Subject: heavy-lift quadcopter for flying our motors

Hello,

We are a research group that develops induction motors. We want to load our latest one in flight, not only on the bench, so we need an unmanned, electric heavy-lift quadcopter that we can assemble and maintain ourselves. With our partner labs we expect to build five a year.

We supply the active parts of the motors. The wound stator is 212 mm in the bore, 274.8 mm outside and 60 mm long. The outer rotor core with its cage is 276 mm in the bore, 304 mm outside and 60 mm long. Each set gives 198 N m continuously and 280 N m for 10 s, at up to 2900 rpm, and we want to use that whole speed range. The supply is 400 V, and at full thrust the aircraft may draw 372 kW.

The payload is 300 kg. It hangs from our four-legged sling, which has 12 mm shackle pins and a central hook 300 mm above the ground when the aircraft stands. Thrust should reach 1.3 times the full weight for 10 s. We need 6 minutes of hover loaded and 15 minutes empty. A touchdown at 2 m/s at full weight must do no damage.

Our bay is 6 m square with a door 2.1 m high, and our trailer takes loads up to 2.5 m wide. The workshop hoist lifts 500 kg, which the empty aircraft must stay under. Two people must be able to change the batteries by hand, with no piece over 30 kg and without dismantling the aircraft.

We fly at -10 to 35 °C from wet grass, and a shower while it stands outside must do no harm. It must be possible to stop all motors at once from outside the rotors' reach, even if the control radio fails.

We can spend about €100,000 on each aircraft, without our motor parts.

Regards

# The design

**What the loads come to**

I start from a budget of 375 kg empty. The pieces add up to about 416 kg, so I size everything at 716 kg with the payload. Each rotor then lifts 716 x 9.81 / 4 = 1.76 kN in hover. At the motor's 10 s peak I expect 2.7 kN.

At that thrust the payload sees 10.8 kN / 716 kg = 15.1 m/s². The slings run from eyes 667 mm high down to the hook at 300 mm, and are allowed to lean 60° from the vertical. Eyes close to the lower ring, 690 mm from the hook's line, would put them at 62°. So the eyes sit 614 mm out, between the converter rails, and the slings lean 59°. They still lie flat: 300 x 15.1 / 4 x 715 / 367 = 2.2 kN in each. I take 2.25 kN. Each cargo lug is 8 mm plate, turned into its sling's plane so that the pull doesn't bend it sideways. Two opposite legs may carry it all: lugs and bearers have to be worked out for 300 x 15.1 / 2 x 715 / 367 = 4.4 kN a leg.

**Rotors that use the whole speed range**

A 2200 mm rotor would just fill the 6 m bay. At 2900 rpm its tips would run at 334 m/s, close to the speed of sound, so it would need a gearbox or never reach the motor's full speed. At 1620 mm the tips run at 246 m/s, Mach 0.72, and the motor can drive the propeller directly. The price is more hover power than a large, slow rotor needs.

Hover takes an estimated 42 kW at 2300 rpm: 42,000 / 241 rad/s = 174 N m, against 198 N m continuous.

The bought carbon blades pull hard on the hub: 0.77 kg x 0.388 m x 304² is about 28 kN, and the shank makes it 29 kN. A flat collar on each shank takes this at about 45 MPa. The split 7075 hub is closed by four M12 bolts. Pitch pins sit in slots, so they set the angle without sharing the pull.

**From a bare stator and rotor to a drive**

The stator is shrunk onto a 6061 carrier with six posts, held by six M10 screws. Air enters between the posts and leaves through the windowed spider above.

Two 7208 angular-contact bearings carry the rotor. The 2.7 kN thrust is roughly a tenth of what one bears. Directly in aluminium their seats would loosen when warm, so they sit in a steel liner, shrunk in by 0.1 mm. The seat outgrows an 88 mm liner by 0.001 mm/K, so it holds to about 120 °C.

The rotor core is shrunk into an aluminium drum with a 303.6 mm seat, 0.4 mm tight. The fit loses 0.0035 mm/K, so it ends at about 133 °C, or 110 °C with the seat at its largest. I expect the rotor to stay below 90 °C. Four pins and a spiral ring are a second hold.

**A frame that comes apart for the road**

A moulded carbon frame would be light, but five aircraft a year would have to pay for its moulds. Welded tube needs only jigs. The same tubes in steel would turn about 90 kg of structure into 260 kg and break the hoist's limit. At equal weight a 40 x 2.5 tube would have a wall of only 0.8 mm, which dents and burns through. So it is 6061 aluminium.

Three eight-sided rings make the centre. Between tube axes, the lower one (40 x 2.5) and the top one (32 x 3) are 1420 mm across. The middle one (40 x 5) is 2120 mm across and carries the arms' lower roots.

A single tube for each arm would lie across the way out of the battery beneath it. I use a bow with two sides, propped by two chords. At full thrust the chords pull 2.7 kN x 1142 / 401 mm = 7.7 kN together. The bow bends most where the chords meet it: 2.7 kN x 168 mm on two tubes of 2600 mm³ gives 87 MPa. Aged tube beside a weld yields at about 170 MPa, as-welded tube at 110, so each weldment is aged whole.

Arms and legs end in forks on 12 mm shoulder bolts. The arms' lower lugs hold spherical bearings, so that the flexing middle ring doesn't bend them. The four lower struts are 28 x 5 because they bend when the frame twists.

**Legs that give**

A rigid leg that stopped the aircraft in 20 mm would put almost 20 kN on each foot. Instead each leg hinges on the lower ring and swings up 10 degrees against two gas-oil dampers of 92 mm stroke. At their 3.2 kN a foot sees 2 x 3.2 x 522 / 968 = 3.5 kN.

Without a brace, each 40 x 5 rail would carry 1.73 kN x 430 mm / 4295 mm³ = 173 MPa at the damper rung, above the aged yield. A 25 x 2 brace between the outer rungs relieves it.

**Batteries that two people can lift**

Four 6 kWh packs would cover the hover time, but full thrust would take 930 / 4 = 233 A from each, and they give 200 A. Five take 186 A each.

One pack of 27 kg hangs in the middle by keyholes on four screws. The other four stand on trays at the arms' roots, under the top ring, where a whole pack couldn't be lifted out. Each is therefore two halves of 13.5 kg: the outer one lifts out through the bow, and the inner one slides out after it.

**930 A, and a way to stop it**

Packs and arms have 35 mm² leads, and the phases 50 mm². The arms' leads run under the top ties and down the side braces, clear of the packs' way out. Each pack and each arm has its own fuse in a central box. All leads leave through a fixed wall under an eave, so the cover lifts off alone. The bought controllers hang under the chords, in the rotors' wash.

Key, stop button and a separate stop receiver are in series with the coils of the contactor and the precharge relay, and with the controllers' enable lines. Any one of them cuts all drives.

**Making five a year**

Tubes are sawn and notched, or bent at one common radius of 110 mm. Lugs, plates and trays are laser-cut. Forks and motor parts are turned and milled. Box covers are printed in nylon powder. No part needs a mould or die of its own.

**Building and servicing**

Four frame quarters are welded in a jig and joined round the ties and bearers. Pin holes are finished after ageing, and shims take up 1.5 mm of welding error either way. The equipped deck goes in next, then arms, legs, dampers, motors, controllers and propellers. Packs go in last and come out the same way.

**Check against the brief**

The model that follows still lacks the stronger dampers. These hold up its release, as do the open sums on lugs, bearers, legs, arms, stator seats, packs and price. Any thicker tubes at the seams hold up only flights beyond closed-off ground.

- Motor parts: shrink seats of 212.09 mm for the stator and 303.6 mm for the rotor core; met for size. At -10 °C the stator keeps only 0.09 - 30 x 0.0025 = 0.015 mm of grip, so its seat's limits have to be worked out.
- Payload and continuous torque: 174 of 198 N m by estimate; to be tested on tethers.
- Speed range: 2700 to 2900 rpm expected within the 280 N m peak; to be tested.
- Thrust: 4 x 2.7 / 7.02 kN = 1.5 times the weight at 15 °C, and about 1.4 in the thinner air at 35 °C; to be tested. Below 372 V the controllers' 250 A limit reduces it slightly.
- Supply: full thrust takes an estimated 190 x (2.7 / 1.76)^1.5 = 361 of 372 kW, too close to call met; the controllers must be capped at 93 kW each. 372 kW / 400 V = 930 A is within the contactor's 1000 A for 10 s, but 186 of 200 A a pack leaves little for uneven sharing, which has to be worked out.
- Hover: 30 kWh at about 190 kW is 9.5 minutes; with 15% kept in reserve that gives some 8 minutes loaded, and about 18 empty; to be tested. This suits local trials, not distance.
- Touchdown at 2 m/s: met only while the rotors still carry the weight and all four feet land together, when each damper needs 1.9 kN on average. With the rotors stopped at full weight it needs 3.7 kN, more than its 3.2 kN, and the legs reach their buffers: missed. Empty it needs 2.1 kN. The dampers must average at least 4.1 kN, a tenth above the need because the weight is an estimate, and legs and arms have to be worked out for their peak. So does a landing on one or two feet first, with the ground's drag as they slide outward.
- Slings: met for fit, with 14 mm eyes and the hook at 300 mm, and for angle, at 59° of the 60° allowed; not yet for two legs carrying it all.
- Bay and door: 5.42 m over the tips, 1.83 m high; met.
- Trailer: 2.23 m with arms and legs off; met.
- Hoist: about 416 kg; met.
- Batteries: about 28 kg at most, for the centre pack with the two bands that come down with it; met.
- Weather: to be tested. The boxes shed rain, but the motors are open and rely on varnish and bearing seals. The packs have no heaters, and what they give at -10 °C isn't shown: their supplier's cold ratings must settle it before release.
- Stop: separate radio and series contacts; met in the circuit, to be tested.
- Price: not costed; parts and labour have to be added up against the €100,000 before release. Welded tube, laser-cut plate, printed covers and bought controllers serve it.

Two weak spots remain for flight tests: the shaking of two-blade rotors in forward flight, for which the arms' natural frequencies must first be checked against the blades' 60 to 97 Hz, and the fatigue life of the strut and diagonal seams. Those seams need a look for cracks before each day's flying, since turns bend the struts too, and after every hard landing. One that parts in flight can drop the aircraft, so it must stay over closed-off ground until measured strains show the seams' life; any that fall short need thicker tubes.

design.py (build123d, millimetres) builds the pieces and their assembly, and ends with product, the parts list, where each made piece names the folder of its shop programs. Its other words: bodies: what moves as one, the first standing still; joins: how the copies of a body hold; joints: a tree, each at 0 in the pose drawn; stops: copies that meet at the end of a range; loops: pins that close a linkage; cables: drawn only; order: each copy with the way it comes from, and how far; show: about six seconds of the product at work; carries: the load of its use; yearly: how many are made in a year; spec: the ratings, loads, sizes and flows of such a product; drives: what moves each axis; tools: tool points with their payload; balances: it walks, flies, swims or balances; tolerances: datums, sizes and fits that matter, by piece. Part 1 of 4:

FILE: design.py
"""A heavy-lift quadcopter with a welded tube frame, four induction motors and four sprung legs."""
import math
from typing import NamedTuple

from build123d import *


# Duty, at 416 kg empty and 716 kg with the payload
#   A rotor lifts 2.7 kN at the motor's 10 s peak: together 1.5 times the full weight.
#   It hovers at 1800 rpm empty and at 2300 rpm full; the packs last for about 18 and 8 minutes.

X, Y, Z = Vector(1, 0, 0), Vector(0, 1, 0), Vector(0, 0, 1)
UP = (Align.CENTER, Align.CENTER, Align.MIN)
DOWN = (Align.CENTER, Align.CENTER, Align.MAX)
LIMBS = ("right", "far", "left", "near")  # a quarter turn apart; sizes are given for the right one, along +x
PITCH = {3: 0.5, 4: 0.7, 5: 0.8, 6: 1, 8: 1.25, 10: 1.5, 12: 1.75}
CLEAR = {3: 3.4, 4: 4.5, 5: 5.5, 6: 6.6, 8: 9, 10: 11, 12: 13}


def sin(degrees):
    return math.sin(math.radians(degrees))


def cos(degrees):
    return math.cos(math.radians(degrees))


def tan(degrees):
    return math.tan(math.radians(degrees))


def slope(degrees):
    """The direction that runs outward and rises at this angle."""
    return Vector(cos(degrees), 0, sin(degrees))


def circle_of(d, count, first=0):
    return [(d / 2 * cos(first + 360 * i / count), d / 2 * sin(first + 360 * i / count)) for i in range(count)]


def corners(x, y):
    return [(x, y), (-x, y), (-x, -y), (x, -y)]


# ---------------------------------------------------------------- sizes
# Tubes: outside diameter and wall
MAIN_TUBE, HEAVY_TUBE, CHORD_TUBE, RUNG_TUBE = (40, 2.5), (40, 5), (35, 4), (32, 3)
POST_TUBE, BRACE_TUBE, STAY_TUBE, ANCHOR_TUBE = (28, 3), (28, 2), (25, 2), (38, 6)
STRUT_TUBE = (28, 5)  # the lower struts bend when the frame twists, in a turn or on uneven ground
BEND_R = 110
BREATHER_D, BREATHER_AT = 3, 50  # lets the air out of each tube in welding and ageing

# Centre frame: three eight-sided rings, each with a face toward every arm and a slanted side between the faces
LOW_Z, MID_Z, TOP_Z = 712, 890, 1135
INNER_FACE, INNER_CORNER = 710, 345
MID_FACE, MID_CORNER = 1060, 410
POST_Y = 283
FACE_STRUT_Y = (240, 330)  # on the top ring, on the middle ring
UPPER_DIAGONAL_S = (195, 35)  # from the middle of the slanted side: on the top ring, on the middle ring
LONG_DIAGONAL_S = (-70, -300)  # on the lower ring, on the middle ring
LOWER_STRUT_S = (195, 305)
GRID = 200  # ties and bearers lie this far to each side of the centre
CRANK_X, CRANK_ANGLE, CRANK_Z = 455, 40, 825  # the long bearers rise over the centre pack
CROSS_BEARER_X = 520
CARGO_X = 580  # between the converter rails, where the slings lean less than 60 degrees from the vertical


class Lug(NamedTuple):
    tube: float
    reach: float
    radius: float
    thick: float
    hole: float


class Fork(NamedTuple):
    tube: tuple
    head: float
    flats: float
    slot: float
    hole: float
    hollow: float


# Every root pin is a shoulder screw in reamed cheeks. Upper and leg lugs are bushed; a lower lug holds a spherical bearing,
# so that the flexing of the middle ring doesn't bend it
ROOT_REACH, PIN_D = 52, 12
BUSH_FLANGE_D, BUSH_WALL, BUSH_LENGTH = 20, 1, 7  # flanged dry bush 12 x 14 x 7
BALL_JOINT = (22, 7, 10, 18)  # GE 12 C to ISO 12240-1: outside, its width, the ball's width, the ball
BALL_JOINT_GRIP = 0.04  # its seat is reamed to 22 R7
SHIM_D, SHIM_T = 18, 1.5  # shims to DIN 988 fill the slot on each side of a lug, and take up 1.5 of the weldments' error either way
UPPER_LUG = Lug(RUNG_TUBE[0], ROOT_REACH, 15, 12, PIN_D + 2 * BUSH_WALL)
LOWER_LUG = Lug(HEAVY_TUBE[0], ROOT_REACH, 18, BALL_JOINT[2], BALL_JOINT[0] - BALL_JOINT_GRIP)
LEG_LUG = Lug(MAIN_TUBE[0], ROOT_REACH, 16, 12, PIN_D + 2 * BUSH_WALL)
CARGO_LUG = Lug(MAIN_TUBE[0], 45, 20, 8, 14)  # stands in the plane of its sling, and takes a 12 mm shackle pin
CARGO_ROOT, CARGO_SKEW, HOOK_Z = 14, math.degrees(math.atan2(GRID, CARGO_X)), 300  # the four slings meet under the centre pack
UPPER_FORK = Fork(MAIN_TUBE, 46, 30, UPPER_LUG.thick + 2 * (BUSH_WALL + SHIM_T), PIN_D, 25)
LOWER_FORK = Fork(CHORD_TUBE, CHORD_TUBE[0], 25, LOWER_LUG.thick + 2 * SHIM_T, PIN_D, 20)
LEG_FORK = Fork(HEAVY_TUBE, HEAVY_TUBE[0], 30, LEG_LUG.thick + 2 * (BUSH_WALL + SHIM_T), PIN_D, 20)
FORK_NOSE, FORK_CHAMFER, FORK_FLOOR, FORK_SHOULDER = 17, 3, 19, 40  # from the pin
FORK_SPIGOT, FORK_HOLLOW, FORK_PLAY = 20, 28, 0.3

# Arm
MOTOR_X, BOW_Z = 1900, 1528
UPPER_RISE, LOWER_RISE, BOW_TOE = 24, 43.5, 4.5
LOWER_ROOT_Y = 230
CROSS_TUBE_X = 1232
SIDE_BRACE_X = (1384, 962)  # on the lower chord, on the bow
PLATE_T, PLATE_R, PLATE_TAIL = 8, 116, 90
PLATE_HOLE_D, PLATE_VENT_D, PLATE_VENT_CIRCLE = 44, 26, 104
CONTROLLER_RAIL = (30, 320, 8)  # stiff enough to ring well above the blades' 97 Hz
CONTROLLER_AT = 752  # up the lower chords, from the middle ring
CONTROLLER_SIZE, CONTROLLER_BASE, CONTROLLER_COVER = (235, 310), 36, 42
CONTROLLER_FEET, MOUNT_THREAD = (92, 95), 16
COVER_SCREWS, VENT_CAP_X, VENT_CAP, SIDE_POCKETS = (105, 143), -55, (22, 4), (95, 20, 12)
EDGE_TERMINALS, EDGE_TERMINAL = (5, 56), (12, 24, 5)
PHASE_STUDS = [(25, -70), (-20, 0), (25, 70)]
DC_GLANDS, SIGNAL_GLANDS, GLAND_L = (105, 55), (-55, -105), 14
PHASE_BOSS_H, ENCODER_SOCKET_L = 8, 10
TIE_X, TIE_W, TIE_T, LEAD_LIE = (1120, 1230), 7.6, 1.4, 0.55
HANGER_X = (350, 540)  # where the leads of an arm and of its pack are tied under the frame's top
PHASE_BOSS_D, BOOT_T, BOOT_GRIP = 22, 2, 1

# Leg
LEG_Y = 200
THIGH_RISE, SHIN_FALL = 4, 41
KNEE_X, ANKLE_X = 1215, 1730
THIGH_RUNG_X, SHIN_RUNG_X, FOOT_RUNG_Z = 1000, (1300, 1484), 205
LEG_SWING = 10
DAMPER_Y, DAMPER_LENGTH = 122, 300
DAMPER_EYE_D, DAMPER_EYE_W, DAMPER_GAP = 26, 14.6, 15
DAMPER_SHOULDER, DAMPER_COLLAR, DAMPER_LIP = 22, (100, 165), 15
BARREL_D, COLLAR_D, SLIDER_D = 46, 55, 39

# Motor: heights are from the top of the motor plate
POSTS, POST_W, POST_INSIDE_D, FOOT_D, FOOT_H = 6, 34, 136, 186, 44
FOOT_CIRCLE, FOOT_THREAD, FOOT_DOWEL_Y, PLATE_DOWEL_D = 160, 22, 12, 5.1
POST_HOLE_D, POST_HOLE_Z = 12, 34
STACK_Z, STACK_TOP = 66, 126
STATOR_BORE, STATOR_D, STATOR_SHRINK, STATOR_LEDGE = 212, 274.8, 0.09, 3
MOTOR_POLES, SLOTS, TOOTH_W, SLOT_DEPTH, SLOT_MOUTH, END_WINDING = 16, 96, 4.1, 20, (2, 1.5), (25, 15)
# The core is shrunk into the drum, which is heated to 130 C for it; it stays tight in the hot motor
ROTOR_BORE, ROTOR_D, ROTOR_SHRINK, ROTOR_LEAD_IN = 276, 304, 0.4, 1
CORE_PINS, CORE_PIN = 4, (6, 40)  # half in the core and half in the drum
CORE_RING, CORE_GROOVE_W = (294, 311, 2), 2.2  # bore, outside, thickness of the ring under the core
BARS, BAR_SECTION, BAR_MOUTH, END_RING = 82, (5.5, 6), 1.5, (277, 290, 12)
RIB_W, POCKET_D, POCKET_R = 8, (102, 202), 11
KEY_W, KEY_H, KEY_L, KEY_DEPTH = 8, 7, 25, 4  # DIN 6885 A
BEARING_BORE, BEARING_D, BEARING_W, BEARING_LAND_D = 40, 80, 18, 71  # 7208
BEARING_Z = (FOOT_H, STACK_TOP - BEARING_W)
JOURNAL_GRIP, HOUSING_GRIP = 0.02, 0.02  # m5 and N6
# The outer rings sit in a steel liner, which is shrunk into the carrier, tight up to 120 C, and held by the cap's screws
LINER_D, LINER_SHRINK, LINER_FLANGE_T, LINER_LAND = 88, 0.1, 3, 5
# The spacer is ground longer than the liner between its shoulders, by what the shrink and the rings' fits would add to the bearings' preload
SPACER_D, SPACER_OVER = 48, 0.05
INNER_RACE_Z = (BEARING_Z[0] - SPACER_OVER, BEARING_Z[1])
NUT_D, NUT_H, NUT_PITCH = 58, 11, 1.5  # KMK 8
SHAFT_Z, SHAFT_BORE, SHAFT_TOP = 20, 22, 184
MAGNET_BORE, MAGNET_D, MAGNET_H, MAGNET_POLES = 30, 42, 6, 32
RELIEF_Z, RELIEF_W, RELIEF_D = 42, 3, 37.6
FLANGE_D, FLANGE_T, FLANGE_CIRCLE, FLANGE_SCREWS = 84, 12, 64, 6
CAP_D, CAP_BORE, CAP_FLANGE_D, CAP_FLANGE_T, CAP_Z = 78, 72, 108, 4, 8
CAP_LEDGE_D, CAP_LEDGE_Z, CAP_FLOOR_Z, CAP_HOLE_D, CAP_CIRCLE = 50, 16, 11, 24, 98
ENCODER_D, ENCODER_CIRCLE, BOARD_T = 68, 58, 1.6
DRUM_D, DRUM_Z, DRUM_TOP, DRUM_BORE = 318, 60, 146, 292
DRUM_GROOVES, GROOVE_W, GROOVE_DEPTH = range(68, 137, 17), 2, 0.4
DRUM_CIRCLE, DRUM_THREAD = 305, 12
SPIDER_Z, SPIDER_T, SPIDER_PLAY = 144, 8, 0.2  # the drum is clocked true before its screws are tightened
VENTS, VENT_D, SPOKE_W, VENT_R = 8, (160, 268), 24, 11
SPIGOT_D, SPIGOT_PLAY = 40, 0.03
PROP_FLANGE_D, PROP_FLANGE_T, PROP_FLANGE_SINK = 140, 24, (14, 9)
PROP_FLANGE_Z = SPIDER_Z + SPIDER_T

# Propeller: heights are from the blade axis
LOBE_AT, LOBE_R, LOBE_BLEND = 38, 42, 11
HUB_BELOW, HUB_ABOVE, HUB_SLIT = 56, 34, 0.2
BLADE_Z = PROP_FLANGE_Z + PROP_FLANGE_T + HUB_BELOW
BOSS_D, BOSS_H, BOSS_CHAMFER, BOLT_SINK = 42, 8, 3, (20, 9)
HUB_ROOM, HUB_ROOM_R, HUB_ROOM_DEPTH = (56, 72), 7, 29  # takes the blades' collars
HUB_POCKET_R, HUB_POCKET_W, HUB_POCKET_ARC, HUB_FLOOR = 25, 24, (10, 140), 6
HUB_PILOT_DEPTH = 9
PITCH_PIN, PITCH_PIN_X, PITCH_PIN_Z, PITCH_PIN_FLOAT = (8, 20), 54, -34, 2  # sets a blade's pitch, in a slot that leaves the pull to the collar
HUB_DOWEL, HUB_DOWELS, HUB_DOWEL_PLAY = (8, 20), [(0, -47), (0, 47)], 0.1  # keep both halves in line beside the collars
SHANK_COLLAR_D, SHANK_COLLAR_W, SHANK_RELIEF_R = 56, 12, 1.5  # a flat shoulder, which bears the blade's pull
SHANK_D, SHANK_END, FERRULE_D = 44, 108, 50
BLADE_ROWS = [  # radius, chord, thickness, pitch angle, share of aerofoil in the section
    (SHANK_END, 40, 40, 36, 0), (150, 66, 33, 32, 0.4), (200, 114, 24, 28, 0.9), (250, 140, 19, 25, 1),
    (330, 150, 16, 22.5, 1), (450, 150, 13, 19.5, 1), (600, 142, 10, 16, 1), (720, 122, 7, 14, 1),
    (780, 92, 5, 13, 1), (810, 44, 2.5, 13, 1)]
BLADE_ANGLES = (-50, -10, -32, -30)

# Battery packs
PACK_L, PACK_W, PACK_H, PACK_R = 500, 300, 200, 8
PACK_X, HOOD_H, HOOD_END = 720, 45, 80
# A tray's pack is two 200 V halves of 13.5 kg. The outer one lifts out between the top ring and the bow, and the inner one slides out after it
HALF_L, HALF_GRIP, GRIP_BAR = 249, (100, 130, 40), (22, 14)
HALF_X = (PACK_L - HALF_L) / 2
SOCKET_D, SOCKET_DEPTH, SOCKET_X, SOCKET_Y, SIGNAL_SOCKET_D = 25, 15, -85, 60, 12
CENTRE_SOCKET_AT, CENTRE_SIGNAL_AT, CHARGE_SOCKET_AT, CHARGE_SOCKET = (90, -20), (-100, 50), (-30, 50), (36, 20)
CENTRE_GRIP, CENTRE_SEAMS, CENTRE_VENT = (110, 32, 30), (-60, 75), (50, 6, -58)
TRAY_T, TRAY_R, TRAY_H, TRAY_PLAY, PAD_T = 2.5, 3, 25, 1.5, 3
TRAY_HOLE_D, TRAY_HOLES = 80, [(x, y) for x in (-105, 70, 185) for y in (-70, 70)]
TRAY_Z = LOW_Z + MAIN_TUBE[0] / 2
TRAY_L, TRAY_W = (size + 2 * (TRAY_PLAY + TRAY_T) for size in (PACK_L, PACK_W))
PACK_Z = TRAY_Z + TRAY_T + PAD_T
STRAP_W, STRAP_T = 40, 2
CENTRE_PACK_X, BAND_X, BAND_W, BAND_T, BAND_R, BAND_TOE = -60, 95, 55, 3, 4, 216
BAND_PAD_GAP = 2  # a foam pad on the centre pack is squeezed to this
SLEEVE_D, SLEEVE_L, SLEEVE_THREAD = 16, 48, 20
KEYHOLE_D, KEYHOLE_L = 16, 18  # the centre pack hangs on its four slackened screws until it is slid forward
CONVERTER_X, CONVERTER_SIZE, CONVERTER_FEET = 580, (120, 220, 55), (45, 122)
CONVERTER_RAIL, CONVERTER_FOOT_T = (25, 420, 6), 4
EARTH_Y, EARTH_LUG_T, EARTH_LUG_L, EARTH_BARREL_D = -155, 1.7, 18, 5.5  # where the insulation monitor is bonded to a converter rail
TAIL_AT, TAIL_L, TAIL_D, TAIL_THREAD = ((-38, 75), (0, -55)), (98, 68), 36, (20, 10)

# Power box: a base, a fixed front wall through which all leads leave, and a closed cover that lifts straight off
POWER_X, POWER_SIZE, POWER_STEP = -365, (184, 354, 135), (35, 60)
COVER_PLAY, COVER_EAVE, COVER_LIP, COVER_SCREW_X = 0.5, 16, 7, (-60, 45)

# Deck, avionics box and all that is inside the two boxes
DECK_Z, DECK_T, DECK_X, DECK_Y = 860, 3, (-462, 402), 215
DECK_POST_X, DECK_POST_D, DECK_POST_THREAD = 388, 20, 14
SHORT_POST_X = (-60, 160)
DECK_WINDOW = (-105, 300, 330, 30)  # middle, length, width, corner
COVER_T, COVER_EAR, COVER_EAR_T, COVER_R = 3, 20, 5, 8
POWER_BASE_T, BASE_THREAD, EDGE_THREAD, BASE_FIXING_X, BASE_FIXING_Y = 15, 10, 14, (-37, 70), 168
WALL_T, WALL_SCREW_Y = 4, (-140, 0, 140)
BAR_W, BAR_T, BAR_X, BAR_END = 26, 8, -77, 12
FUSE_PITCH, FUSE_BODY, FUSE_REACH, TAG_W, TAG_T = 28, (52, 25, 24), 40, 19, 3
LAST_FUSE_Y, PAD_W, PAD_FIXING = 162, 20, 16
CONTACTOR_AT, CONTACTOR_BODY, CONTACTOR_TAG_Y, CONTACTOR_FOOT_X = (-10, -34), (56, 56, 70), 17, 36
AUX_FUSE_AT, AUX_FUSE_BODY, AUX_FUSE_FOOT_X, PRECHARGE_Y, FEED_Y = (-34, 15), (58, 35, 24), 37, 1, (12, 28)
RESISTOR_X, RESISTOR_BODY, RELAY_X, RELAY_BODY, UNIT_FOOT_Y = 48, (16, 34, 20), 75, (24, 36, 34), 24
RETURN_X, RETURN_BAR_W, RETURN_POST_D, RETURN_POST_H, RETURN_POST_THREAD = 50, 24, 13, 30, 12
LUG_W, LUG_T, LUG_L, LUG_BARREL_D = 17, 3, 34, 12.5
WIRE_LUG_T, WIRE_LUG_L, WIRE_BARREL_D = 1, 22, 5
AVIONICS_X, AVIONICS_SIZE, AVIONICS_SCREWS, CLINCH_NUT = 160, (200, 260, 105), (70, 140), (6.4, 0.9, 8.7, 2)
INTERLOCK_AT, INTERLOCK_SIZE, INTERLOCK_HOLES, STANDOFF_D, STANDOFF_H = (0, -50), (130, 148), (60, 69), 4.2, 10
INTERLOCK_R, INTERLOCK_PLUG_X, INTERLOCK_PLUG_Y, INTERLOCK_TOP_PLUGS = 3, 54, range(-56, 57, 16), ((-22, 63), (8, 63), (30, 63))
PLUG_PEG_D, PLUG_PEG_AT = 3, 5.8  # each Micro-Fit socket on the board's edge snaps in by a peg
AUTOPILOT_AT, AUTOPILOT_SIZE, AUTOPILOT_PAD_T = (-35, 52), (95, 45, 30), 6
RECEIVER_AT, STOP_RECEIVER_AT, RECEIVER_SIZE, BACKUP_AT = (-65, 100), (-10, 100), (48, 28, 14), (55, 98)
AVIONICS_NOTCHES, AVIONICS_NOTCH_H = (130, 24), 27
ARMED_LAMP, LIGHT_PIPE_D, LIGHT_PIPE_L, LIGHT_PIPE_HEAD = (0, -64), 5, 93, (7, 2.5)
GROMMET_T, GROMMET_H, GROMMET_SLIT = 4, 34, 4
BACKUP_SIZE, BACKUP_STRAP_W, BACKUP_STRAP_T, BACKUP_SLOT = (72, 38, 38), 20, 1.5, (24, 4)

# Cables
LEAD_D, PHASE_D, CHARGE_D, SIGNAL_D, WIRE_D, LINK_D = 12, 12.5, 9, 6, 4, 3

# Plates on the top ring
PANEL_W, PANEL_H, PANEL_TOP, PANEL_T, PANEL_R, PANEL_S = 130, 150, 100, 4, 5, -50
ANTENNA_AT, ANTENNA_HOLE = 66, 12.5
SWITCH_DROP, SWITCH_S, SWITCH_HOLE = 92, 32, 22.3  # 22 mm panel switches on the far side
KEY_NOTCH = (3.2, 13)  # width and reach; keeps the key switch from turning


# ---------------------------------------------------------------- the frame's nodes
class Member(NamedTuple):
    """A straight tube from node to node. An end is notched to the tube that it meets (diameter, direction), or cut square."""
    tube: tuple
    start: Vector
    end: Vector
    on_start: tuple | None
    on_end: tuple

    @property
    def plane(self):
        along = (self.end - self.start).normalized()
        return Plane(self.start, along, self.on_end[1] - along * along.dot(self.on_end[1]))

    @property
    def notches(self):
        """Each notch in the tube's own coordinates: node, diameter, direction."""
        plane = self.plane
        return [(plane.to_local_coords(node), on[0], plane.to_local_coords(self.start + on[1].normalized()))
                for node, on in ((self.start, self.on_start), (self.end, self.on_end)) if on]

    @property
    def span(self):
        """The tube's two ends; on a tube of its own size the ears of a notch are cut back."""
        trim = [on[0] / 4 if on and on[0] == self.tube[0] else 0 for on in (self.on_start, self.on_end)]
        return trim[0], (self.end - self.start).length - trim[1]


def between(tube, start, end, first, second, way):
    """A member between two parallel tubes."""
    return Member(tube, Vector(start), Vector(end), (first[0], way), (second[0], way))


def at_x(a, b, x):
    return a + (b - a) * ((x - a.X) / (b.X - a.X))


def other_side(point):
    return Vector(point.X, -point.Y, point.Z)


def quarter(face, corner):
    return [Vector(face, 0), Vector(face, corner), Vector(corner, face), Vector(0, face)]


SIDE, OUTWARD = Vector(-1, 1).normalized(), Vector(1, 1).normalized()
INNER_SIDE = Vector(1, 1) * (INNER_FACE + INNER_CORNER) / 2
MID_SIDE = Vector(1, 1) * (MID_FACE + MID_CORNER) / 2
INNER_RING, MID_RING = quarter(INNER_FACE, INNER_CORNER), quarter(MID_FACE, MID_CORNER)


def on_side(tube, ring, z, s):
    """A brace on a slanted side, from an inner ring to the middle ring."""
    return between(tube, INNER_SIDE + SIDE * s[0] + Z * z, MID_SIDE + SIDE * s[1] + Z * MID_Z, ring, HEAVY_TUBE, SIDE)


POST = between(POST_TUBE, (INNER_FACE, POST_Y, LOW_Z), (INNER_FACE, POST_Y, TOP_Z), MAIN_TUBE, RUNG_TUBE, Y)
FACE_STRUT = between(BRACE_TUBE, (INNER_FACE, FACE_STRUT_Y[0], TOP_Z), (MID_FACE, FACE_STRUT_Y[1], MID_Z), RUNG_TUBE, HEAVY_TUBE, Y)
UPPER_DIAGONAL = on_side(BRACE_TUBE, RUNG_TUBE, TOP_Z, UPPER_DIAGONAL_S)
LONG_DIAGONAL = on_side(BRACE_TUBE, MAIN_TUBE, LOW_Z, LONG_DIAGONAL_S)
LOWER_STRUT = on_side(STRUT_TUBE, MAIN_TUBE, LOW_Z, LOWER_STRUT_S)
LONG_TIE = between(BRACE_TUBE, (-INNER_FACE, GRID, TOP_Z), (INNER_FACE, GRID, TOP_Z), RUNG_TUBE, RUNG_TUBE, Y)
SHORT_TIE = between(BRACE_TUBE, (GRID, GRID, TOP_Z), (GRID, INNER_FACE, TOP_Z), BRACE_TUBE, RUNG_TUBE, X)
MIDDLE_TIE = between(BRACE_TUBE, (GRID, -GRID, TOP_Z), (GRID, GRID, TOP_Z), BRACE_TUBE, BRACE_TUBE, X)
BEARER_END = INNER_FACE - MAIN_TUBE[0] / 4
LONG_BEARER = [Vector(BEARER_END, 0, LOW_Z), Vector(CRANK_X, 0, LOW_Z), Vector(CRANK_X - (CRANK_Z - LOW_Z) / tan(CRANK_ANGLE), 0, CRANK_Z)]
LONG_BEARER += [Vector(-point.X, 0, point.Z) for point in reversed(LONG_BEARER)]
TRAY_CRADLE = [Vector(x, y, LOW_Z) for x, y in ((BEARER_END, GRID), (CROSS_BEARER_X, GRID), (CROSS_BEARER_X, -GRID), (BEARER_END, -GRID))]
CROSS_BEARER = between(MAIN_TUBE, (CROSS_BEARER_X, -GRID, LOW_Z), (CROSS_BEARER_X, GRID, LOW_Z), MAIN_TUBE, MAIN_TUBE, X)
SLEEVE_X = [CENTRE_PACK_X + side * BAND_X + KEYHOLE_L / 2 for side in (-1, 1)]
SLEEVE_HOLE_D = SLEEVE_D + 0.2
DECK_POST_Z = LOW_Z + (CRANK_X - DECK_POST_X) * tan(CRANK_ANGLE)
DECK_POST_L, SHORT_POST_L = DECK_Z - DECK_POST_Z, DECK_Z - CRANK_Z

# The bow's two sides close in toward one point beyond the motor, and are joined by a bend about the motor's axis.
BOW_APEX = Vector(MOTOR_X + BEND_R / sin(BOW_TOE), 0, BOW_Z)


def on_bow(x, z):
    return Vector(x, (BOW_APEX.X - x) * tan(BOW_TOE), z)


UPPER_PIN = on_bow(INNER_FACE + ROOT_REACH * cos(UPPER_RISE), TOP_Z + ROOT_REACH * sin(UPPER_RISE))
BOW_KNEE = on_bow(INNER_FACE + (BOW_Z - TOP_Z) / tan(UPPER_RISE), BOW_Z)
UPPER_WAY = (BOW_KNEE - UPPER_PIN).normalized()
BOW_ROOT = UPPER_PIN + UPPER_WAY * FORK_SHOULDER
BOW = [BOW_ROOT, BOW_KNEE, BOW_APEX, other_side(BOW_KNEE), other_side(BOW_ROOT)]
LOWER_PIN = Vector(MID_FACE, LOWER_ROOT_Y, MID_Z) + slope(LOWER_RISE) * ROOT_REACH
CHORD_TOP = on_bow(MID_FACE + (BOW_Z - MID_Z) / tan(LOWER_RISE), BOW_Z)
LOWER_WAY = (CHORD_TOP - LOWER_PIN).normalized()
LOWER_CHORD = Member(CHORD_TUBE, LOWER_PIN + LOWER_WAY * FORK_SHOULDER, CHORD_TOP, None, (MAIN_TUBE[0], BOW_APEX - BOW_KNEE))
CROSS_NODE = at_x(LOWER_PIN, CHORD_TOP, CROSS_TUBE_X)
CROSS_TUBE = Member(RUNG_TUBE, other_side(CROSS_NODE), CROSS_NODE, (CHORD_TUBE[0], other_side(LOWER_WAY)), (CHORD_TUBE[0], LOWER_WAY))
BRACE_LOW, BRACE_HIGH = at_x(LOWER_PIN, CHORD_TOP, SIDE_BRACE_X[0]), at_x(UPPER_PIN, BOW_KNEE, SIDE_BRACE_X[1])
LEFT_BRACE = Member(BRACE_TUBE, BRACE_LOW, BRACE_HIGH, (CHORD_TUBE[0], LOWER_WAY), (MAIN_TUBE[0], UPPER_WAY))
RIGHT_BRACE = Member(BRACE_TUBE, other_side(BRACE_LOW), other_side(BRACE_HIGH), (CHORD_TUBE[0], other_side(LOWER_WAY)), (MAIN_TUBE[0], other_side(UPPER_WAY)))
UNDER_CHORDS = slope(LOWER_RISE - 90)
RAIL_PLANE = Plane(Vector(MID_FACE, 0, MID_Z) + slope(LOWER_RISE) * CONTROLLER_AT + UNDER_CHORDS * CHORD_TUBE[0] / 2, slope(LOWER_RISE), UNDER_CHORDS)
CONTROLLER_PLANE = RAIL_PLANE.offset(CONTROLLER_RAIL[2])
PHASE_TOP = CONTROLLER_BASE + CONTROLLER_COVER + PHASE_BOSS_H
MOTOR_Z = BOW_Z + MAIN_TUBE[0] / 2 + PLATE_T

LEG_PIN = Vector(INNER_FACE, LEG_Y, LOW_Z) + slope(THIGH_RISE) * ROOT_REACH
KNEE = at_x(LEG_PIN, LEG_PIN + slope(THIGH_RISE), KNEE_X)
ANKLE = at_x(KNEE, KNEE + slope(-SHIN_FALL), ANKLE_X)
HEEL = Vector(ANKLE_X, LEG_Y, HEAVY_TUBE[0] / 2)
LEFT_RAIL = [LEG_PIN + slope(THIGH_RISE) * FORK_SHOULDER, KNEE, ANKLE, HEEL, HEEL - Y * LEG_Y]
RIGHT_RAIL = [other_side(point) for point in LEFT_RAIL]
RUNG_NODES = [(at_x(LEG_PIN, KNEE, THIGH_RUNG_X), slope(THIGH_RISE)), *((at_x(KNEE, ANKLE, x), slope(-SHIN_FALL)) for x in SHIN_RUNG_X),
              (Vector(ANKLE_X, LEG_Y, FOOT_RUNG_Z), Z)]
# The first and the last rung anchor the leg's brace.
RUNGS, ANCHOR_RUNGS = ([between(tube, other_side(node), node, HEAVY_TUBE, HEAVY_TUBE, way) for node, way in nodes]
                       for tube, nodes in ((RUNG_TUBE, RUNG_NODES[1:3]), (ANCHOR_TUBE, RUNG_NODES[::3])))
LEG_BRACE = between(STAY_TUBE, RUNG_NODES[0][0] - Y * LEG_Y, RUNG_NODES[3][0] - Y * LEG_Y, ANCHOR_TUBE, ANCHOR_TUBE, Y)

DAMPER_TOP, DAMPER_FOOT = (Vector(node.X, DAMPER_Y, node.Z) for node in (CROSS_NODE, RUNG_NODES[1][0]))
DAMPER_WAY = (DAMPER_FOOT - DAMPER_TOP).normalized()
DAMPER_LUG = Lug(RUNG_TUBE[0], ((DAMPER_FOOT - DAMPER_TOP).length - DAMPER_LENGTH) / 2, 13, 5, 10.2)
UPPER_EYE, LOWER_EYE = DAMPER_TOP + DAMPER_WAY * DAMPER_LUG.reach, DAMPER_FOOT - DAMPER_WAY * DAMPER_LUG.reach
RAISED_EYE = LEG_PIN + (LOWER_EYE - LEG_PIN).rotate(Axis.Y, -LEG_SWING)
DAMPER_STROKE = DAMPER_LENGTH - (RAISED_EYE - UPPER_EYE).length


# ---------------------------------------------------------------- features that many pieces share
def sink(d, depth):
    """A hole down from each current location."""
    Cylinder(d / 2, depth, align=DOWN, mode=Mode.SUBTRACT)


def tapped(d, depth):
    """A blind thread, drilled three pitches deeper."""
    sink(d, depth)
    sink(d - PITCH[d], depth + 3 * PITCH[d])


def half_section(profile):
    with BuildSketch(Plane.XZ) as section:
        with BuildLine():
            Polyline(*profile, close=True)
        make_face()
    return section.sketch


def turned(profile):
    with BuildPart() as part:
        revolve(half_section(profile), Axis.Z)
    return part.part


def ring(bore, d, height, z=0):
    return turned([(bore / 2, z), (d / 2, z), (d / 2, z + height), (bore / 2, z + height)])


def tube_section(tube, plane):
    with BuildSketch(plane) as section:
        Circle(tube[0] / 2)
        Circle(tube[0] / 2 - tube[1], mode=Mode.SUBTRACT)
    return section.sketch


def breather(tube, start, way):
    """Where a tube that runs from start along way is pierced, and the outward direction there."""
    out = way.cross(Z).normalized()
    return start + way * BREATHER_AT + out * tube[0] / 2, out


def pierce(tube, at, out):
    with Locations(Plane(at, z_dir=out)):
        sink(BREATHER_D, tube[1] + 2)


def notched(member):
    first, last = member.span
    with BuildPart() as tube:
        extrude(tube_section(member.tube, Plane.YZ.offset(first)), last - first)
        for node, d, way in member.notches:
            with BuildSketch(Plane(node, z_dir=way)):
                Circle(d / 2)
            extrude(amount=4 * d, both=True, mode=Mode.SUBTRACT)
        pierce(member.tube, *breather(member.tube, X * first, X))
    return tube.part


def bends(points, radius=BEND_R):
    """The start, middle and end of the bend at each corner of a path, and its angle."""
    found = []
    for before, corner, after in zip(points, points[1:], points[2:]):
        into, out = (corner - before).normalized(), (after - corner).normalized()
        angle = into.get_angle(out)
        leg = radius * tan(angle / 2)
        middle = corner + (out - into).normalized() * (radius / cos(angle / 2) - radius)
        found.append((corner - into * leg, middle, corner + out * leg, angle))
    return found


def bent(tube, points):
    with BuildPart() as part:
        with BuildLine() as path:
            here = points[0]
            for start, middle, end, _ in bends(points):
                Line(here, start)
                ThreePointArc(start, middle, end)
                here = end
            Line(here, points[-1])
        sweep(tube_section(tube, Plane(points[0], z_dir=points[1] - points[0])), path=path.wire())
        pierce(tube, *breather(tube, points[0], (points[1] - points[0]).normalized()))
    return part.part


def folded(plane, points, thick, radius):
    """The section of folded sheet about its middle line, with this radius inside the bends."""
    with BuildLine() as middle:
        FilletPolyline(*points, radius=radius + thick / 2)
    with BuildSketch(plane) as section:
        trace(middle.line, line_width=thick)
    return section.sketch


def sectors(count, diameters, spoke, radius):
    """The windows between straight spokes, the first spoke along x."""
    with BuildSketch() as windows:
        Circle(diameters[1] / 2)
        Circle(diameters[0] / 2, mode=Mode.SUBTRACT)
        with PolarLocations(diameters[1] / 2, count):
            Rectangle(diameters[1], spoke, mode=Mode.SUBTRACT)
        fillet(windows.vertices(), radius)
    return windows.sketch


def drilled_plate(size, holes, d, radius=3):
    with BuildPart() as plate:
        with BuildSketch():
            RectangleRounded(size[0], size[1], radius)
            if holes:
                with Locations(*holes):
                    Circle(d / 2, mode=Mode.SUBTRACT)
        extrude(amount=size[2])
    return plate.part


def lug(size):
    """A plate that sits on a tube about the origin, with its eye along x."""
    with BuildPart() as part:
        with BuildSketch():
            Rectangle(size.reach, 2 * size.radius, align=(Align.MIN, Align.CENTER))
            with Locations((size.reach, 0)):
                Circle(size.radius)
                Circle(size.hole / 2, mode=Mode.SUBTRACT)
            Circle(size.tube / 2, mode=Mode.SUBTRACT)
        extrude(amount=size.thick / 2, both=True)
    return part.part


def fork_profile(size):
    """A head that is stouter than its tube ends in a cone."""
    head, r, spigot, end = size.head / 2, size.tube[0] / 2, size.tube[0] / 2 - size.tube[1] - FORK_PLAY / 2, FORK_SHOULDER + FORK_SPIGOT
    cone = [(head, FORK_SHOULDER - 2 * (head - r))] if head > r else []
    return [(0, -FORK_NOSE), (head - FORK_CHAMFER, -FORK_NOSE), (head, FORK_CHAMFER - FORK_NOSE), *cone, (r, FORK_SHOULDER),
            (spigot, FORK_SHOULDER), (spigot, end - 1), (spigot - 1, end), (0, end)]


def skew_of(way):
    """The angle by which a tube leaves the plane of its lug."""
    return math.degrees(math.asin(way.Y))


def fork(size, way):
    """A tube's end fitting along z, with its pin through the origin, parallel to the ring that carries the lug."""
    d, square = size.head, Plane(Rot(0, -skew_of(way), 0))
    with BuildPart() as part:
        revolve(half_section(fork_profile(size)), Axis.Z)
        with Locations((0, 0, FORK_SHOULDER + FORK_SPIGOT)):
            sink(size.hollow, FORK_HOLLOW)
        with BuildSketch(square.offset(FORK_FLOOR)):
            Rectangle(size.slot, 2 * d)
            with GridLocations(size.flats + d, 0, 2, 1):
                Rectangle(d, 2 * d)
        extrude(amount=-2 * d, mode=Mode.SUBTRACT)
        with BuildSketch(Plane((0, 0, 0), z_dir=square.x_dir)):
            Circle(size.hole / 2)
        extrude(amount=d, both=True, mode=Mode.SUBTRACT)
    return part.part


# ---------------------------------------------------------------- centre frame
def make_lower_ring_quarter():
    return bent(MAIN_TUBE, INNER_RING)


def make_middle_ring_quarter():
    return bent(HEAVY_TUBE, MID_RING)


def make_top_ring_quarter():
    return bent(RUNG_TUBE, INNER_RING)


def make_post():
    return notched(POST)


def make_face_strut():
    return notched(FACE_STRUT)


def make_upper_diagonal():
    return notched(UPPER_DIAGONAL)


def make_long_diagonal():
    return notched(LONG_DIAGONAL)


def make_lower_strut():
    return notched(LOWER_STRUT)


def make_long_tie():
    return notched(LONG_TIE)


def make_short_tie():
    return notched(SHORT_TIE)


def make_middle_tie():
    return notched(MIDDLE_TIE)


def lower_ring_faces(*places):
    """The lower ring's section where it crosses y = 0, for a notch."""
    with BuildSketch(Plane.XZ) as faces:
        with Locations(*[(x, LOW_Z) for x in places]):
            Circle(MAIN_TUBE[0] / 2)
    return faces.sketch


def make_long_bearer():
    with BuildPart() as bearer:
        add(bent(MAIN_TUBE, LONG_BEARER))
        extrude(lower_ring_faces(INNER_FACE, -INNER_FACE), MAIN_TUBE[0], both=True, mode=Mode.SUBTRACT)
        with Locations(*[(x, 0, CRANK_Z + SLEEVE_L / 2) for x in SLEEVE_X]):
            sink(SLEEVE_HOLE_D, SLEEVE_L)
    return bearer.part


def make_tray_cradle():
    with BuildPart() as cradle:
        add(bent(MAIN_TUBE, TRAY_CRADLE))
        extrude(lower_ring_faces(INNER_FACE), INNER_CORNER, both=True, mode=Mode.SUBTRACT)
    return cradle.part


def make_cross_bearer():
    return notched(CROSS_BEARER)


def make_sleeve():
    with BuildPart() as sleeve:
        Cylinder(SLEEVE_D / 2, SLEEVE_L)
        with Locations(Plane.YX.offset(SLEEVE_L / 2)):
            tapped(8, SLEEVE_THREAD)
    return sleeve.part


def make_deck_post():
    with BuildPart() as post:
        Cylinder(DECK_POST_D / 2, DECK_POST_L, align=UP)
        Cylinder(MAIN_TUBE[0] / 2, 5 * DECK_POST_D, rotation=(0, 90 + CRANK_ANGLE, 0), mode=Mode.SUBTRACT)
        with Locations((0, 0, DECK_POST_L)):
            tapped(6, DECK_POST_THREAD)
    return post.part


def make_short_deck_post():
    with BuildPart() as post:
        Cylinder(DECK_POST_D / 2, SHORT_POST_L, align=UP)
        Cylinder(MAIN_TUBE[0] / 2, 2 * DECK_POST_D, rotation=(0, 90, 0), mode=Mode.SUBTRACT)
        with Locations((0, 0, SHORT_POST_L)):
            sink(6, SHORT_POST_L)
    return post.part


def make_upper_lug():
    return lug(UPPER_LUG)


def make_lower_lug():
    return lug(LOWER_LUG)


def make_leg_lug():
    return lug(LEG_LUG)


def cargo_blank():
    """A lug's plate, before it is notched askew to the bearer."""
    with BuildPart() as blank:
        with BuildSketch():
            with Locations((CARGO_LUG.reach, 0)):
                Rectangle(CARGO_LUG.reach - CARGO_ROOT, 2 * CARGO_LUG.radius, align=(Align.MAX, Align.CENTER))
                Circle(CARGO_LUG.radius)
                Circle(CARGO_LUG.hole / 2, mode=Mode.SUBTRACT)
        extrude(amount=CARGO_LUG.thick / 2, both=True)
    return blank.part


def cargo_bearer_way(hand):
    return Vector(0, cos(CARGO_SKEW), hand * sin(CARGO_SKEW))

def cargo_lug(hand):
    with BuildPart() as part:
        add(cargo_blank())
        with BuildSketch(Plane((0, 0, 0), z_dir=cargo_bearer_way(hand))):
            Circle(CARGO_LUG.tube / 2)
        extrude(amount=2 * CARGO_LUG.radius, both=True, mode=Mode.SUBTRACT)
    return part.part


def make_cargo_lug():
    return cargo_lug(1)


def make_mirrored_cargo_lug():
    return cargo_lug(-1)


def make_ball_joint():
    d, width, ball_w, ball_d = BALL_JOINT
    with BuildPart() as joint:
        Sphere(ball_d / 2)
        Box(d, d, ball_w, mode=Mode.INTERSECT)
        Cylinder(d / 2, width)
        Hole(PIN_D / 2)
    return joint.part


def make_pin_shim():
    return ring(PIN_D + 0.1, SHIM_D, SHIM_T)


def make_tray():
    with BuildPart() as tray:
        for plane, length, width in ((Plane.XZ, TRAY_L, TRAY_W), (Plane.YZ, TRAY_W, TRAY_L)):
            half = (length - TRAY_T) / 2
            section = folded(plane, [(-half, TRAY_H), (-half, TRAY_T / 2), (half, TRAY_T / 2), (half, TRAY_H)], TRAY_T, TRAY_R)
            extrude(section, width / 2 - TRAY_T - TRAY_R, both=True)
        with Locations(*TRAY_HOLES):
            Hole(TRAY_HOLE_D / 2)
    return tray.part


def make_converter_rail():
    with BuildPart() as rail:
        add(drilled_plate(CONVERTER_RAIL, [(0, side * CONVERTER_FEET[1]) for side in (-1, 1)], 4))
        with Locations((0, EARTH_Y)):
            Hole(CLEAR[5] / 2)
    return rail.part


def panel():
    """A plate that hangs outside the top ring, along y, and is folded in over it; the origin is its outer corner."""
    middle = -PANEL_T / 2
    with BuildPart() as plate:
        extrude(folded(Plane.XZ, [(middle, -PANEL_H), (middle, middle), (-PANEL_TOP, middle)], PANEL_T, PANEL_R), PANEL_W / 2, both=True)
    return plate.part


def make_antenna_plate():
    with BuildPart() as plate:
        add(panel())
        with Locations((-ANTENNA_AT, 0)):
            sink(ANTENNA_HOLE, PANEL_T)
    return plate.part


def make_switch_plate():
    with BuildPart() as plate:
        add(make_antenna_plate())
        with Locations(Plane.YZ), Locations((-SWITCH_S, -SWITCH_DROP), (SWITCH_S, -SWITCH_DROP)):
            sink(SWITCH_HOLE, PANEL_T)
        with Locations((0, SWITCH_S, -SWITCH_DROP)):
            Box(2 * PANEL_T, *KEY_NOTCH, align=UP, mode=Mode.SUBTRACT)
    return plate.part


# ---------------------------------------------------------------- arm
def make_arm_bow():
    return bent(MAIN_TUBE, BOW)


def make_lower_chord():
    return notched(LOWER_CHORD)


def make_cross_tube():
    return notched(CROSS_TUBE)


def make_left_brace():
    return notched(LEFT_BRACE)


def make_right_brace():
    return notched(RIGHT_BRACE)


def make_upper_fork():
    return fork(UPPER_FORK, UPPER_WAY)


def make_lower_fork():
    return fork(LOWER_FORK, LOWER_WAY)


def make_damper_lug():
    return lug(DAMPER_LUG)


FOOT_DOWELS = [(side * FOOT_CIRCLE / 2, side * FOOT_DOWEL_Y) for side in (1, -1)]


def make_motor_plate():
    with BuildPart() as plate:
        with BuildSketch():
            with BuildLine():
                nose = CenterArc((0, 0), PLATE_R, BOW_TOE - 90, 180 - 2 * BOW_TOE)
                tail = PLATE_R / cos(BOW_TOE) + PLATE_TAIL * tan(BOW_TOE)
                Polyline(nose @ 1, (-PLATE_TAIL, tail), (-PLATE_TAIL - PLATE_T, tail - PLATE_T), (-PLATE_TAIL - PLATE_T, PLATE_T - tail), (-PLATE_TAIL, -tail), nose @ 0)
            make_face()
            Circle(PLATE_HOLE_D / 2, mode=Mode.SUBTRACT)
            with PolarLocations(PLATE_VENT_CIRCLE / 2, POSTS, 180 / POSTS):
                Circle(PLATE_VENT_D / 2, mode=Mode.SUBTRACT)
            with PolarLocations(FOOT_CIRCLE / 2, POSTS):
                Circle(CLEAR[10] / 2, mode=Mode.SUBTRACT)
        extrude(amount=-PLATE_T)
        with Locations(*FOOT_DOWELS):
            sink(PLATE_DOWEL_D, PLATE_T)
    return plate.part


def make_controller_rail():
    return drilled_plate(CONTROLLER_RAIL, [(0, side * CONTROLLER_FEET[1]) for side in (-1, 1)], CLEAR[6])


def cable_tie(leads, d):
    """A loop round a tube and the leads that lie beside it along x."""
    with BuildPart() as tie:
        for grow, mode in ((TIE_T, Mode.ADD), (0, Mode.SUBTRACT)):
            big, small, far = BRACE_TUBE[0] / 2 + grow, d / 2 + grow, BRACE_TUBE[0] / 2 + d * (leads - 1 + LEAD_LIE)
            lean = math.degrees(math.acos((big - small) / far))
            with BuildSketch():
                with BuildLine():
                    back = CenterArc((0, 0), big, lean, 360 - 2 * lean)
                    front = CenterArc((far, 0), small, -lean, 2 * lean)
                    Line(back @ 1, front @ 0)
                    Line(front @ 1, back @ 0)
                make_face()
            extrude(amount=TIE_W / 2, both=True, mode=mode)
        with Locations((-BRACE_TUBE[0] / 2 - TIE_T - 3, 0)):
            Box(7, 9, TIE_W + 4)
    return tie.part


def make_power_lead_tie():
    return cable_tie(2, LEAD_D)


def make_signal_lead_tie():
    return cable_tie(1, SIGNAL_D)


def make_power_hanger():
    return cable_tie(4, LEAD_D)


def make_signal_hanger():
    return cable_tie(2, SIGNAL_D)


def make_phase_boot():
    """A hood over a stud and its lug, from the controller's face up."""
    with BuildPart() as boot:
        for wall, mode in ((BOOT_T, Mode.ADD), (0, Mode.SUBTRACT)):
            with BuildSketch():
                Circle((PHASE_BOSS_D - BOOT_GRIP) / 2 + wall)
                Rectangle(LUG_L + 2 + wall, LUG_W + 2 * wall, align=(Align.MIN, Align.CENTER))
            extrude(amount=PHASE_BOSS_H + LUG_BARREL_D + wall, mode=mode)
            if wall:
                fillet(boot.edges().group_by(Axis.Z)[-1], BOOT_T)
        with BuildSketch(Plane.YZ.offset(LUG_L)):
            SlotCenterToCenter(2 * PHASE_BOSS_H + LUG_BARREL_D, PHASE_D, rotation=90)
        extrude(amount=3 * BOOT_T, mode=Mode.SUBTRACT)
    return boot.part


def make_controller_base():
    with BuildPart() as base:
        with BuildSketch():
            RectangleRounded(*CONTROLLER_SIZE, 6)
        extrude(amount=CONTROLLER_BASE)
        with GridLocations(0, 14, 1, 11):  # cooling channels, open to the rotor's wash
            Box(CONTROLLER_SIZE[0], 9, 14, align=UP, mode=Mode.SUBTRACT)
        with Locations(*[(x, y, CONTROLLER_BASE / 2) for x, y in corners(SIDE_POCKETS[0], CONTROLLER_SIZE[1] / 2)]):
            Box(SIDE_POCKETS[1], 8, SIDE_POCKETS[2], mode=Mode.SUBTRACT)
        with Locations(Rot(180, 0, 0)), Locations(*corners(*CONTROLLER_FEET)):
            sink(6, MOUNT_THREAD)
        with Locations(*[(x, y, CONTROLLER_BASE) for x, y in PHASE_STUDS]):
            Cylinder(PHASE_BOSS_D / 2, CONTROLLER_COVER + PHASE_BOSS_H, align=UP)
        with Locations(*[(x, y, PHASE_TOP) for x, y in PHASE_STUDS]):
            sink(8, 16)
    return base.part


def make_controller_cover():
    length, width = CONTROLLER_SIZE
    with BuildPart() as cover:
        with BuildSketch():
            RectangleRounded(length, width, 6)
        extrude(amount=CONTROLLER_COVER)
        chamfer(cover.edges().group_by(Axis.Z)[-1], 3)
        with Locations((-length / 2, 0, CONTROLLER_COVER)), GridLocations(0, 20, 1, 14):
            Box(140, 8, 3, align=DOWN, mode=Mode.SUBTRACT)
        with Locations(*PHASE_STUDS):
            Hole(PHASE_BOSS_D / 2)
        with Locations((0, 0, CONTROLLER_COVER - 3)), Locations(*corners(*COVER_SCREWS)):  # the cover's sunk screws
            Cylinder(6, 3, align=UP, mode=Mode.SUBTRACT)
            add(button_screw(5, 3))
        with Locations((VENT_CAP_X, 0, CONTROLLER_COVER - 3)):
            Cylinder(VENT_CAP[0] / 2, VENT_CAP[1] + 3, align=UP)
        with Locations((VENT_CAP_X, 0, CONTROLLER_COVER + VENT_CAP[1])):
            sink(VENT_CAP[0] / 3, 2)
        with Locations((EDGE_TERMINAL[0] - length / 2, 0, CONTROLLER_COVER - 3)), GridLocations(0, EDGE_TERMINALS[1], 1, EDGE_TERMINALS[0]):
            Box(*EDGE_TERMINAL, align=UP)
        with Locations(*[Pos(-length / 2, y, CONTROLLER_COVER / 2) * Rot(0, -90, 0) for y in DC_GLANDS + SIGNAL_GLANDS]):
            Cylinder(10, GLAND_L, align=UP)
        with Locations(Pos(length / 2, 0, CONTROLLER_COVER / 2) * Rot(0, 90, 0)):  # the encoder's socket
            Cylinder(8, ENCODER_SOCKET_L, align=UP)
    return cover.part


# ---------------------------------------------------------------- leg
def make_left_rail():
    return bent(HEAVY_TUBE, LEFT_RAIL)


def make_right_rail():
    return bent(HEAVY_TUBE, RIGHT_RAIL)


def make_rung():
    return notched(RUNGS[0])


def make_anchor_rung():
    return notched(ANCHOR_RUNGS[0])


def make_leg_brace():
    return notched(LEG_BRACE)


def make_leg_fork():
    return fork(LEG_FORK, X)


def make_pivot_bush():
    r, body = LEG_LUG.hole / 2, BUSH_LENGTH - BUSH_WALL
    return turned([(r - BUSH_WALL + 0.02, -body), (r - 0.2, -body), (r, 0.6 - body), (r, 0), (BUSH_FLANGE_D / 2, 0), (BUSH_FLANGE_D / 2, BUSH_WALL), (r - BUSH_WALL + 0.02, BUSH_WALL)])


def damper_half(profile, toward):
    """One half of a strut along z, with its eye about x at the origin."""
    with BuildPart() as half:
        revolve(half_section([(r, toward * z) for r, z in profile]), Axis.Z)
        with BuildSketch(Plane.YZ):
            Circle(DAMPER_EYE_D / 2)
            with Locations((0, toward * DAMPER_SHOULDER / 2)):
                Rectangle(DAMPER_EYE_D - 6, DAMPER_SHOULDER)
            Circle(5.05, mode=Mode.SUBTRACT)
        extrude(amount=DAMPER_EYE_W / 2, both=True)
    return half.part


def make_damper_barrel():
    (top, mouth), r, collar, lip = DAMPER_COLLAR, BARREL_D / 2, COLLAR_D / 2, SLIDER_D / 2 + 0.05
    floor = mouth - 2 * DAMPER_LIP - DAMPER_STROKE
    return damper_half([(0, DAMPER_SHOULDER), (r - 3, DAMPER_SHOULDER), (r, DAMPER_SHOULDER + 3), (r, top - 6), (r - 1, top - 6), (r - 1, top), (collar - 3, top),
                        (collar, top + 5), (collar, mouth - 4), (collar - 3, mouth), (lip, mouth), (lip, mouth - DAMPER_LIP), (r - 2, mouth - DAMPER_LIP),
                        (r - 2, floor), (0, floor)], 1)


def make_damper_slider():
    r, piston, neck = SLIDER_D / 2, BARREL_D / 2 - 2.05, DAMPER_LENGTH - DAMPER_COLLAR[1] + DAMPER_LIP
    return damper_half([(0, DAMPER_SHOULDER), (r - 3, DAMPER_SHOULDER), (r, DAMPER_SHOULDER + 3), (r, neck), (piston, neck), (piston, neck + DAMPER_LIP), (0, neck + DAMPER_LIP)], -1)


# ---------------------------------------------------------------- motor
SEAT_R, BEARING_R = (STATOR_BORE + STATOR_SHRINK) / 2, (BEARING_D - HOUSING_GRIP) / 2
LEDGE_R, LINER_R, CAP_TOP = STATOR_BORE / 2 + STATOR_LEDGE, (LINER_D + LINER_SHRINK) / 2, FOOT_H - LINER_FLANGE_T
CARRIER_OUTSIDE = [(FOOT_D / 2 - 1, 0), (FOOT_D / 2, 1), (FOOT_D / 2, FOOT_H + 2), (LEDGE_R, STACK_Z - 4), (LEDGE_R, STACK_Z),
                   (SEAT_R, STACK_Z), (SEAT_R, STACK_TOP - 2), (SEAT_R - 1, STACK_TOP)]
CARRIER_INSIDE = [(LINER_D / 2, STACK_TOP), (LINER_D / 2, FOOT_H + 1), (LINER_D / 2 + 1, FOOT_H), (POST_INSIDE_D / 2 - 0.5, FOOT_H), (POST_INSIDE_D / 2, FOOT_H - 0.5),
                  (POST_INSIDE_D / 2, 0)]
LINER_SHOULDERS = (BEARING_Z[0] + BEARING_W, BEARING_Z[1])
LINER_HOLLOW = (LINER_SHOULDERS[0] + LINER_LAND, LINER_SHOULDERS[1] - LINER_LAND)
LINER_OUTSIDE = [(CAP_FLANGE_D / 2, CAP_TOP), (CAP_FLANGE_D / 2, FOOT_H), (LINER_R, FOOT_H), (LINER_R, STACK_TOP - 2), (LINER_R - 0.5, STACK_TOP)]
LINER_UPPER_SEAT = [(BEARING_R + 0.5, STACK_TOP), (BEARING_R, STACK_TOP - 1), (BEARING_R, LINER_SHOULDERS[1]), (BEARING_LAND_D / 2, LINER_SHOULDERS[1])]
LINER_LOWER_SEAT = [(BEARING_LAND_D / 2, LINER_SHOULDERS[0]), (BEARING_R, LINER_SHOULDERS[0]), (BEARING_R, CAP_TOP + 1), (BEARING_R + 0.5, CAP_TOP)]
KEY_Z = (STACK_Z + STACK_TOP) / 2
CAP_HOLES = circle_of(CAP_CIRCLE, POSTS)
CAP_THREAD, DOWEL_DEPTH = 11, 8


def make_stator_carrier():
    with BuildPart() as carrier:
        revolve(half_section(CARRIER_OUTSIDE + CARRIER_INSIDE), Axis.Z)
        with BuildSketch():
            Circle(FOOT_D)
            with PolarLocations(FOOT_CIRCLE / 2, POSTS):
                Rectangle(FOOT_D - POST_INSIDE_D + 10, POST_W, mode=Mode.SUBTRACT)
        extrude(amount=FOOT_H, mode=Mode.SUBTRACT)
        extrude(Plane.XY.offset(FOOT_H) * sectors(POSTS, POCKET_D, RIB_W, POCKET_R), STACK_TOP - FOOT_H, Z, mode=Mode.SUBTRACT)
        with BuildSketch(Plane.YZ.offset(STATOR_BORE / 2 - KEY_DEPTH)):
            with Locations((0, KEY_Z)):
                SlotOverall(KEY_L, KEY_W, rotation=90)
        extrude(amount=KEY_H, mode=Mode.SUBTRACT)
        with Locations(*[Pos(x, y) * Rot(180, 0, 0) for x, y in circle_of(FOOT_CIRCLE, POSTS)]):
            tapped(10, FOOT_THREAD)
        with Locations(*[Pos(x, y) * Rot(180, 0, 0) for x, y in FOOT_DOWELS]):
            sink(5, DOWEL_DEPTH)
            sink(4.8, DOWEL_DEPTH + 2)
        with Locations(*[Pos(x, y, FOOT_H) * Rot(180, 0, 0) for x, y in CAP_HOLES]):
            tapped(4, CAP_THREAD)
        with Locations((0, 0, POST_HOLE_Z)), PolarLocations(FOOT_CIRCLE / 2, POSTS):
            Cylinder(POST_HOLE_D / 2, POST_W, rotation=(0, 90, 0), mode=Mode.SUBTRACT)
    return carrier.part


def make_bearing_liner():
    with BuildPart() as liner:
        revolve(half_section(LINER_OUTSIDE + LINER_UPPER_SEAT + LINER_LOWER_SEAT), Axis.Z)
        with Locations((0, 0, LINER_HOLLOW[1])):
            sink(BEARING_D, LINER_HOLLOW[1] - LINER_HOLLOW[0])
        with Locations(*CAP_HOLES):
            Hole(CLEAR[4] / 2)
    return liner.part


def make_stator_key():
    with BuildPart() as key:
        with BuildSketch():
            SlotOverall(KEY_L, KEY_W)
        extrude(amount=KEY_H)
    return key.part


SLOT_TOP_R = STATOR_D / 2 - SLOT_MOUTH[1]
END_WINDING_R = SLOT_TOP_R - END_WINDING[0] / 2


def stator_slots():
    """Tapered, between parallel teeth."""
    flank = [(r, r * tan(180 / SLOTS) - TOOTH_W / 2) for r in (SLOT_TOP_R - SLOT_DEPTH, SLOT_TOP_R)]
    with BuildSketch() as slots:
        with PolarLocations(0, SLOTS):
            Polygon(*[(r, -half) for r, half in flank], *reversed(flank), align=None)
    return slots.sketch


def make_stator_core():
    with BuildPart() as core:
        with BuildSketch(Plane.XY.offset(STACK_Z)):
            Circle(STATOR_D / 2)
            Circle(STATOR_BORE / 2, mode=Mode.SUBTRACT)
            add(stator_slots(), mode=Mode.SUBTRACT)
            with PolarLocations(STATOR_D / 2, SLOTS):
                Rectangle(4 * SLOT_MOUTH[1], SLOT_MOUTH[0], mode=Mode.SUBTRACT)
            with Locations((STATOR_BORE / 2, 0)):
                Rectangle(2 * (KEY_H - KEY_DEPTH + 0.3), KEY_W + 0.02, mode=Mode.SUBTRACT)
        extrude(amount=STACK_TOP - STACK_Z)
        with Locations((0, 0, STACK_Z)):
            Cone(STATOR_BORE / 2 + 0.5, STATOR_BORE / 2 - 0.5, 1, align=UP, mode=Mode.SUBTRACT)
    return core.part


def make_stator_winding():
    """The star and the delta set in their slots, and their laced ends."""
    width, height = END_WINDING
    with BuildPart() as winding:
        with BuildSketch(Plane.XZ):
            with Locations((END_WINDING_R + 0.5, STACK_Z - height / 2 - 1), (END_WINDING_R + 0.5, STACK_TOP + height / 2 + 1)):
                RectangleRounded(width, height - 2, 4)
        revolve(axis=Axis.Z)
        extrude(Plane.XY.offset(STACK_Z - height / 2) * stator_slots(), STACK_TOP - STACK_Z + height, Z)
    return winding.part


BAR_CIRCLE = END_RING[0] + BAR_SECTION[0] + 0.2
CORE_PIN_HOLES = circle_of(ROTOR_D, CORE_PINS, 180 / VENTS)


def make_rotor_core():
    with BuildPart() as core:
        add(ring(ROTOR_BORE, ROTOR_D, STACK_TOP - STACK_Z, STACK_Z))
        chamfer(core.edges().filter_by(GeomType.CIRCLE).group_by(Axis.Z)[-1].sort_by(SortBy.RADIUS)[-1], ROTOR_LEAD_IN)
        with BuildSketch(Plane.XY.offset(STACK_Z)):
            with PolarLocations(BAR_CIRCLE / 2, BARS):
                Rectangle(*BAR_SECTION)
            with PolarLocations(ROTOR_BORE / 2, BARS):
                Rectangle(BAR_SECTION[0], BAR_MOUTH)
            with Locations(*CORE_PIN_HOLES):
                Circle(CORE_PIN[0] / 2)
        extrude(amount=STACK_TOP - STACK_Z, mode=Mode.SUBTRACT)
    return core.part
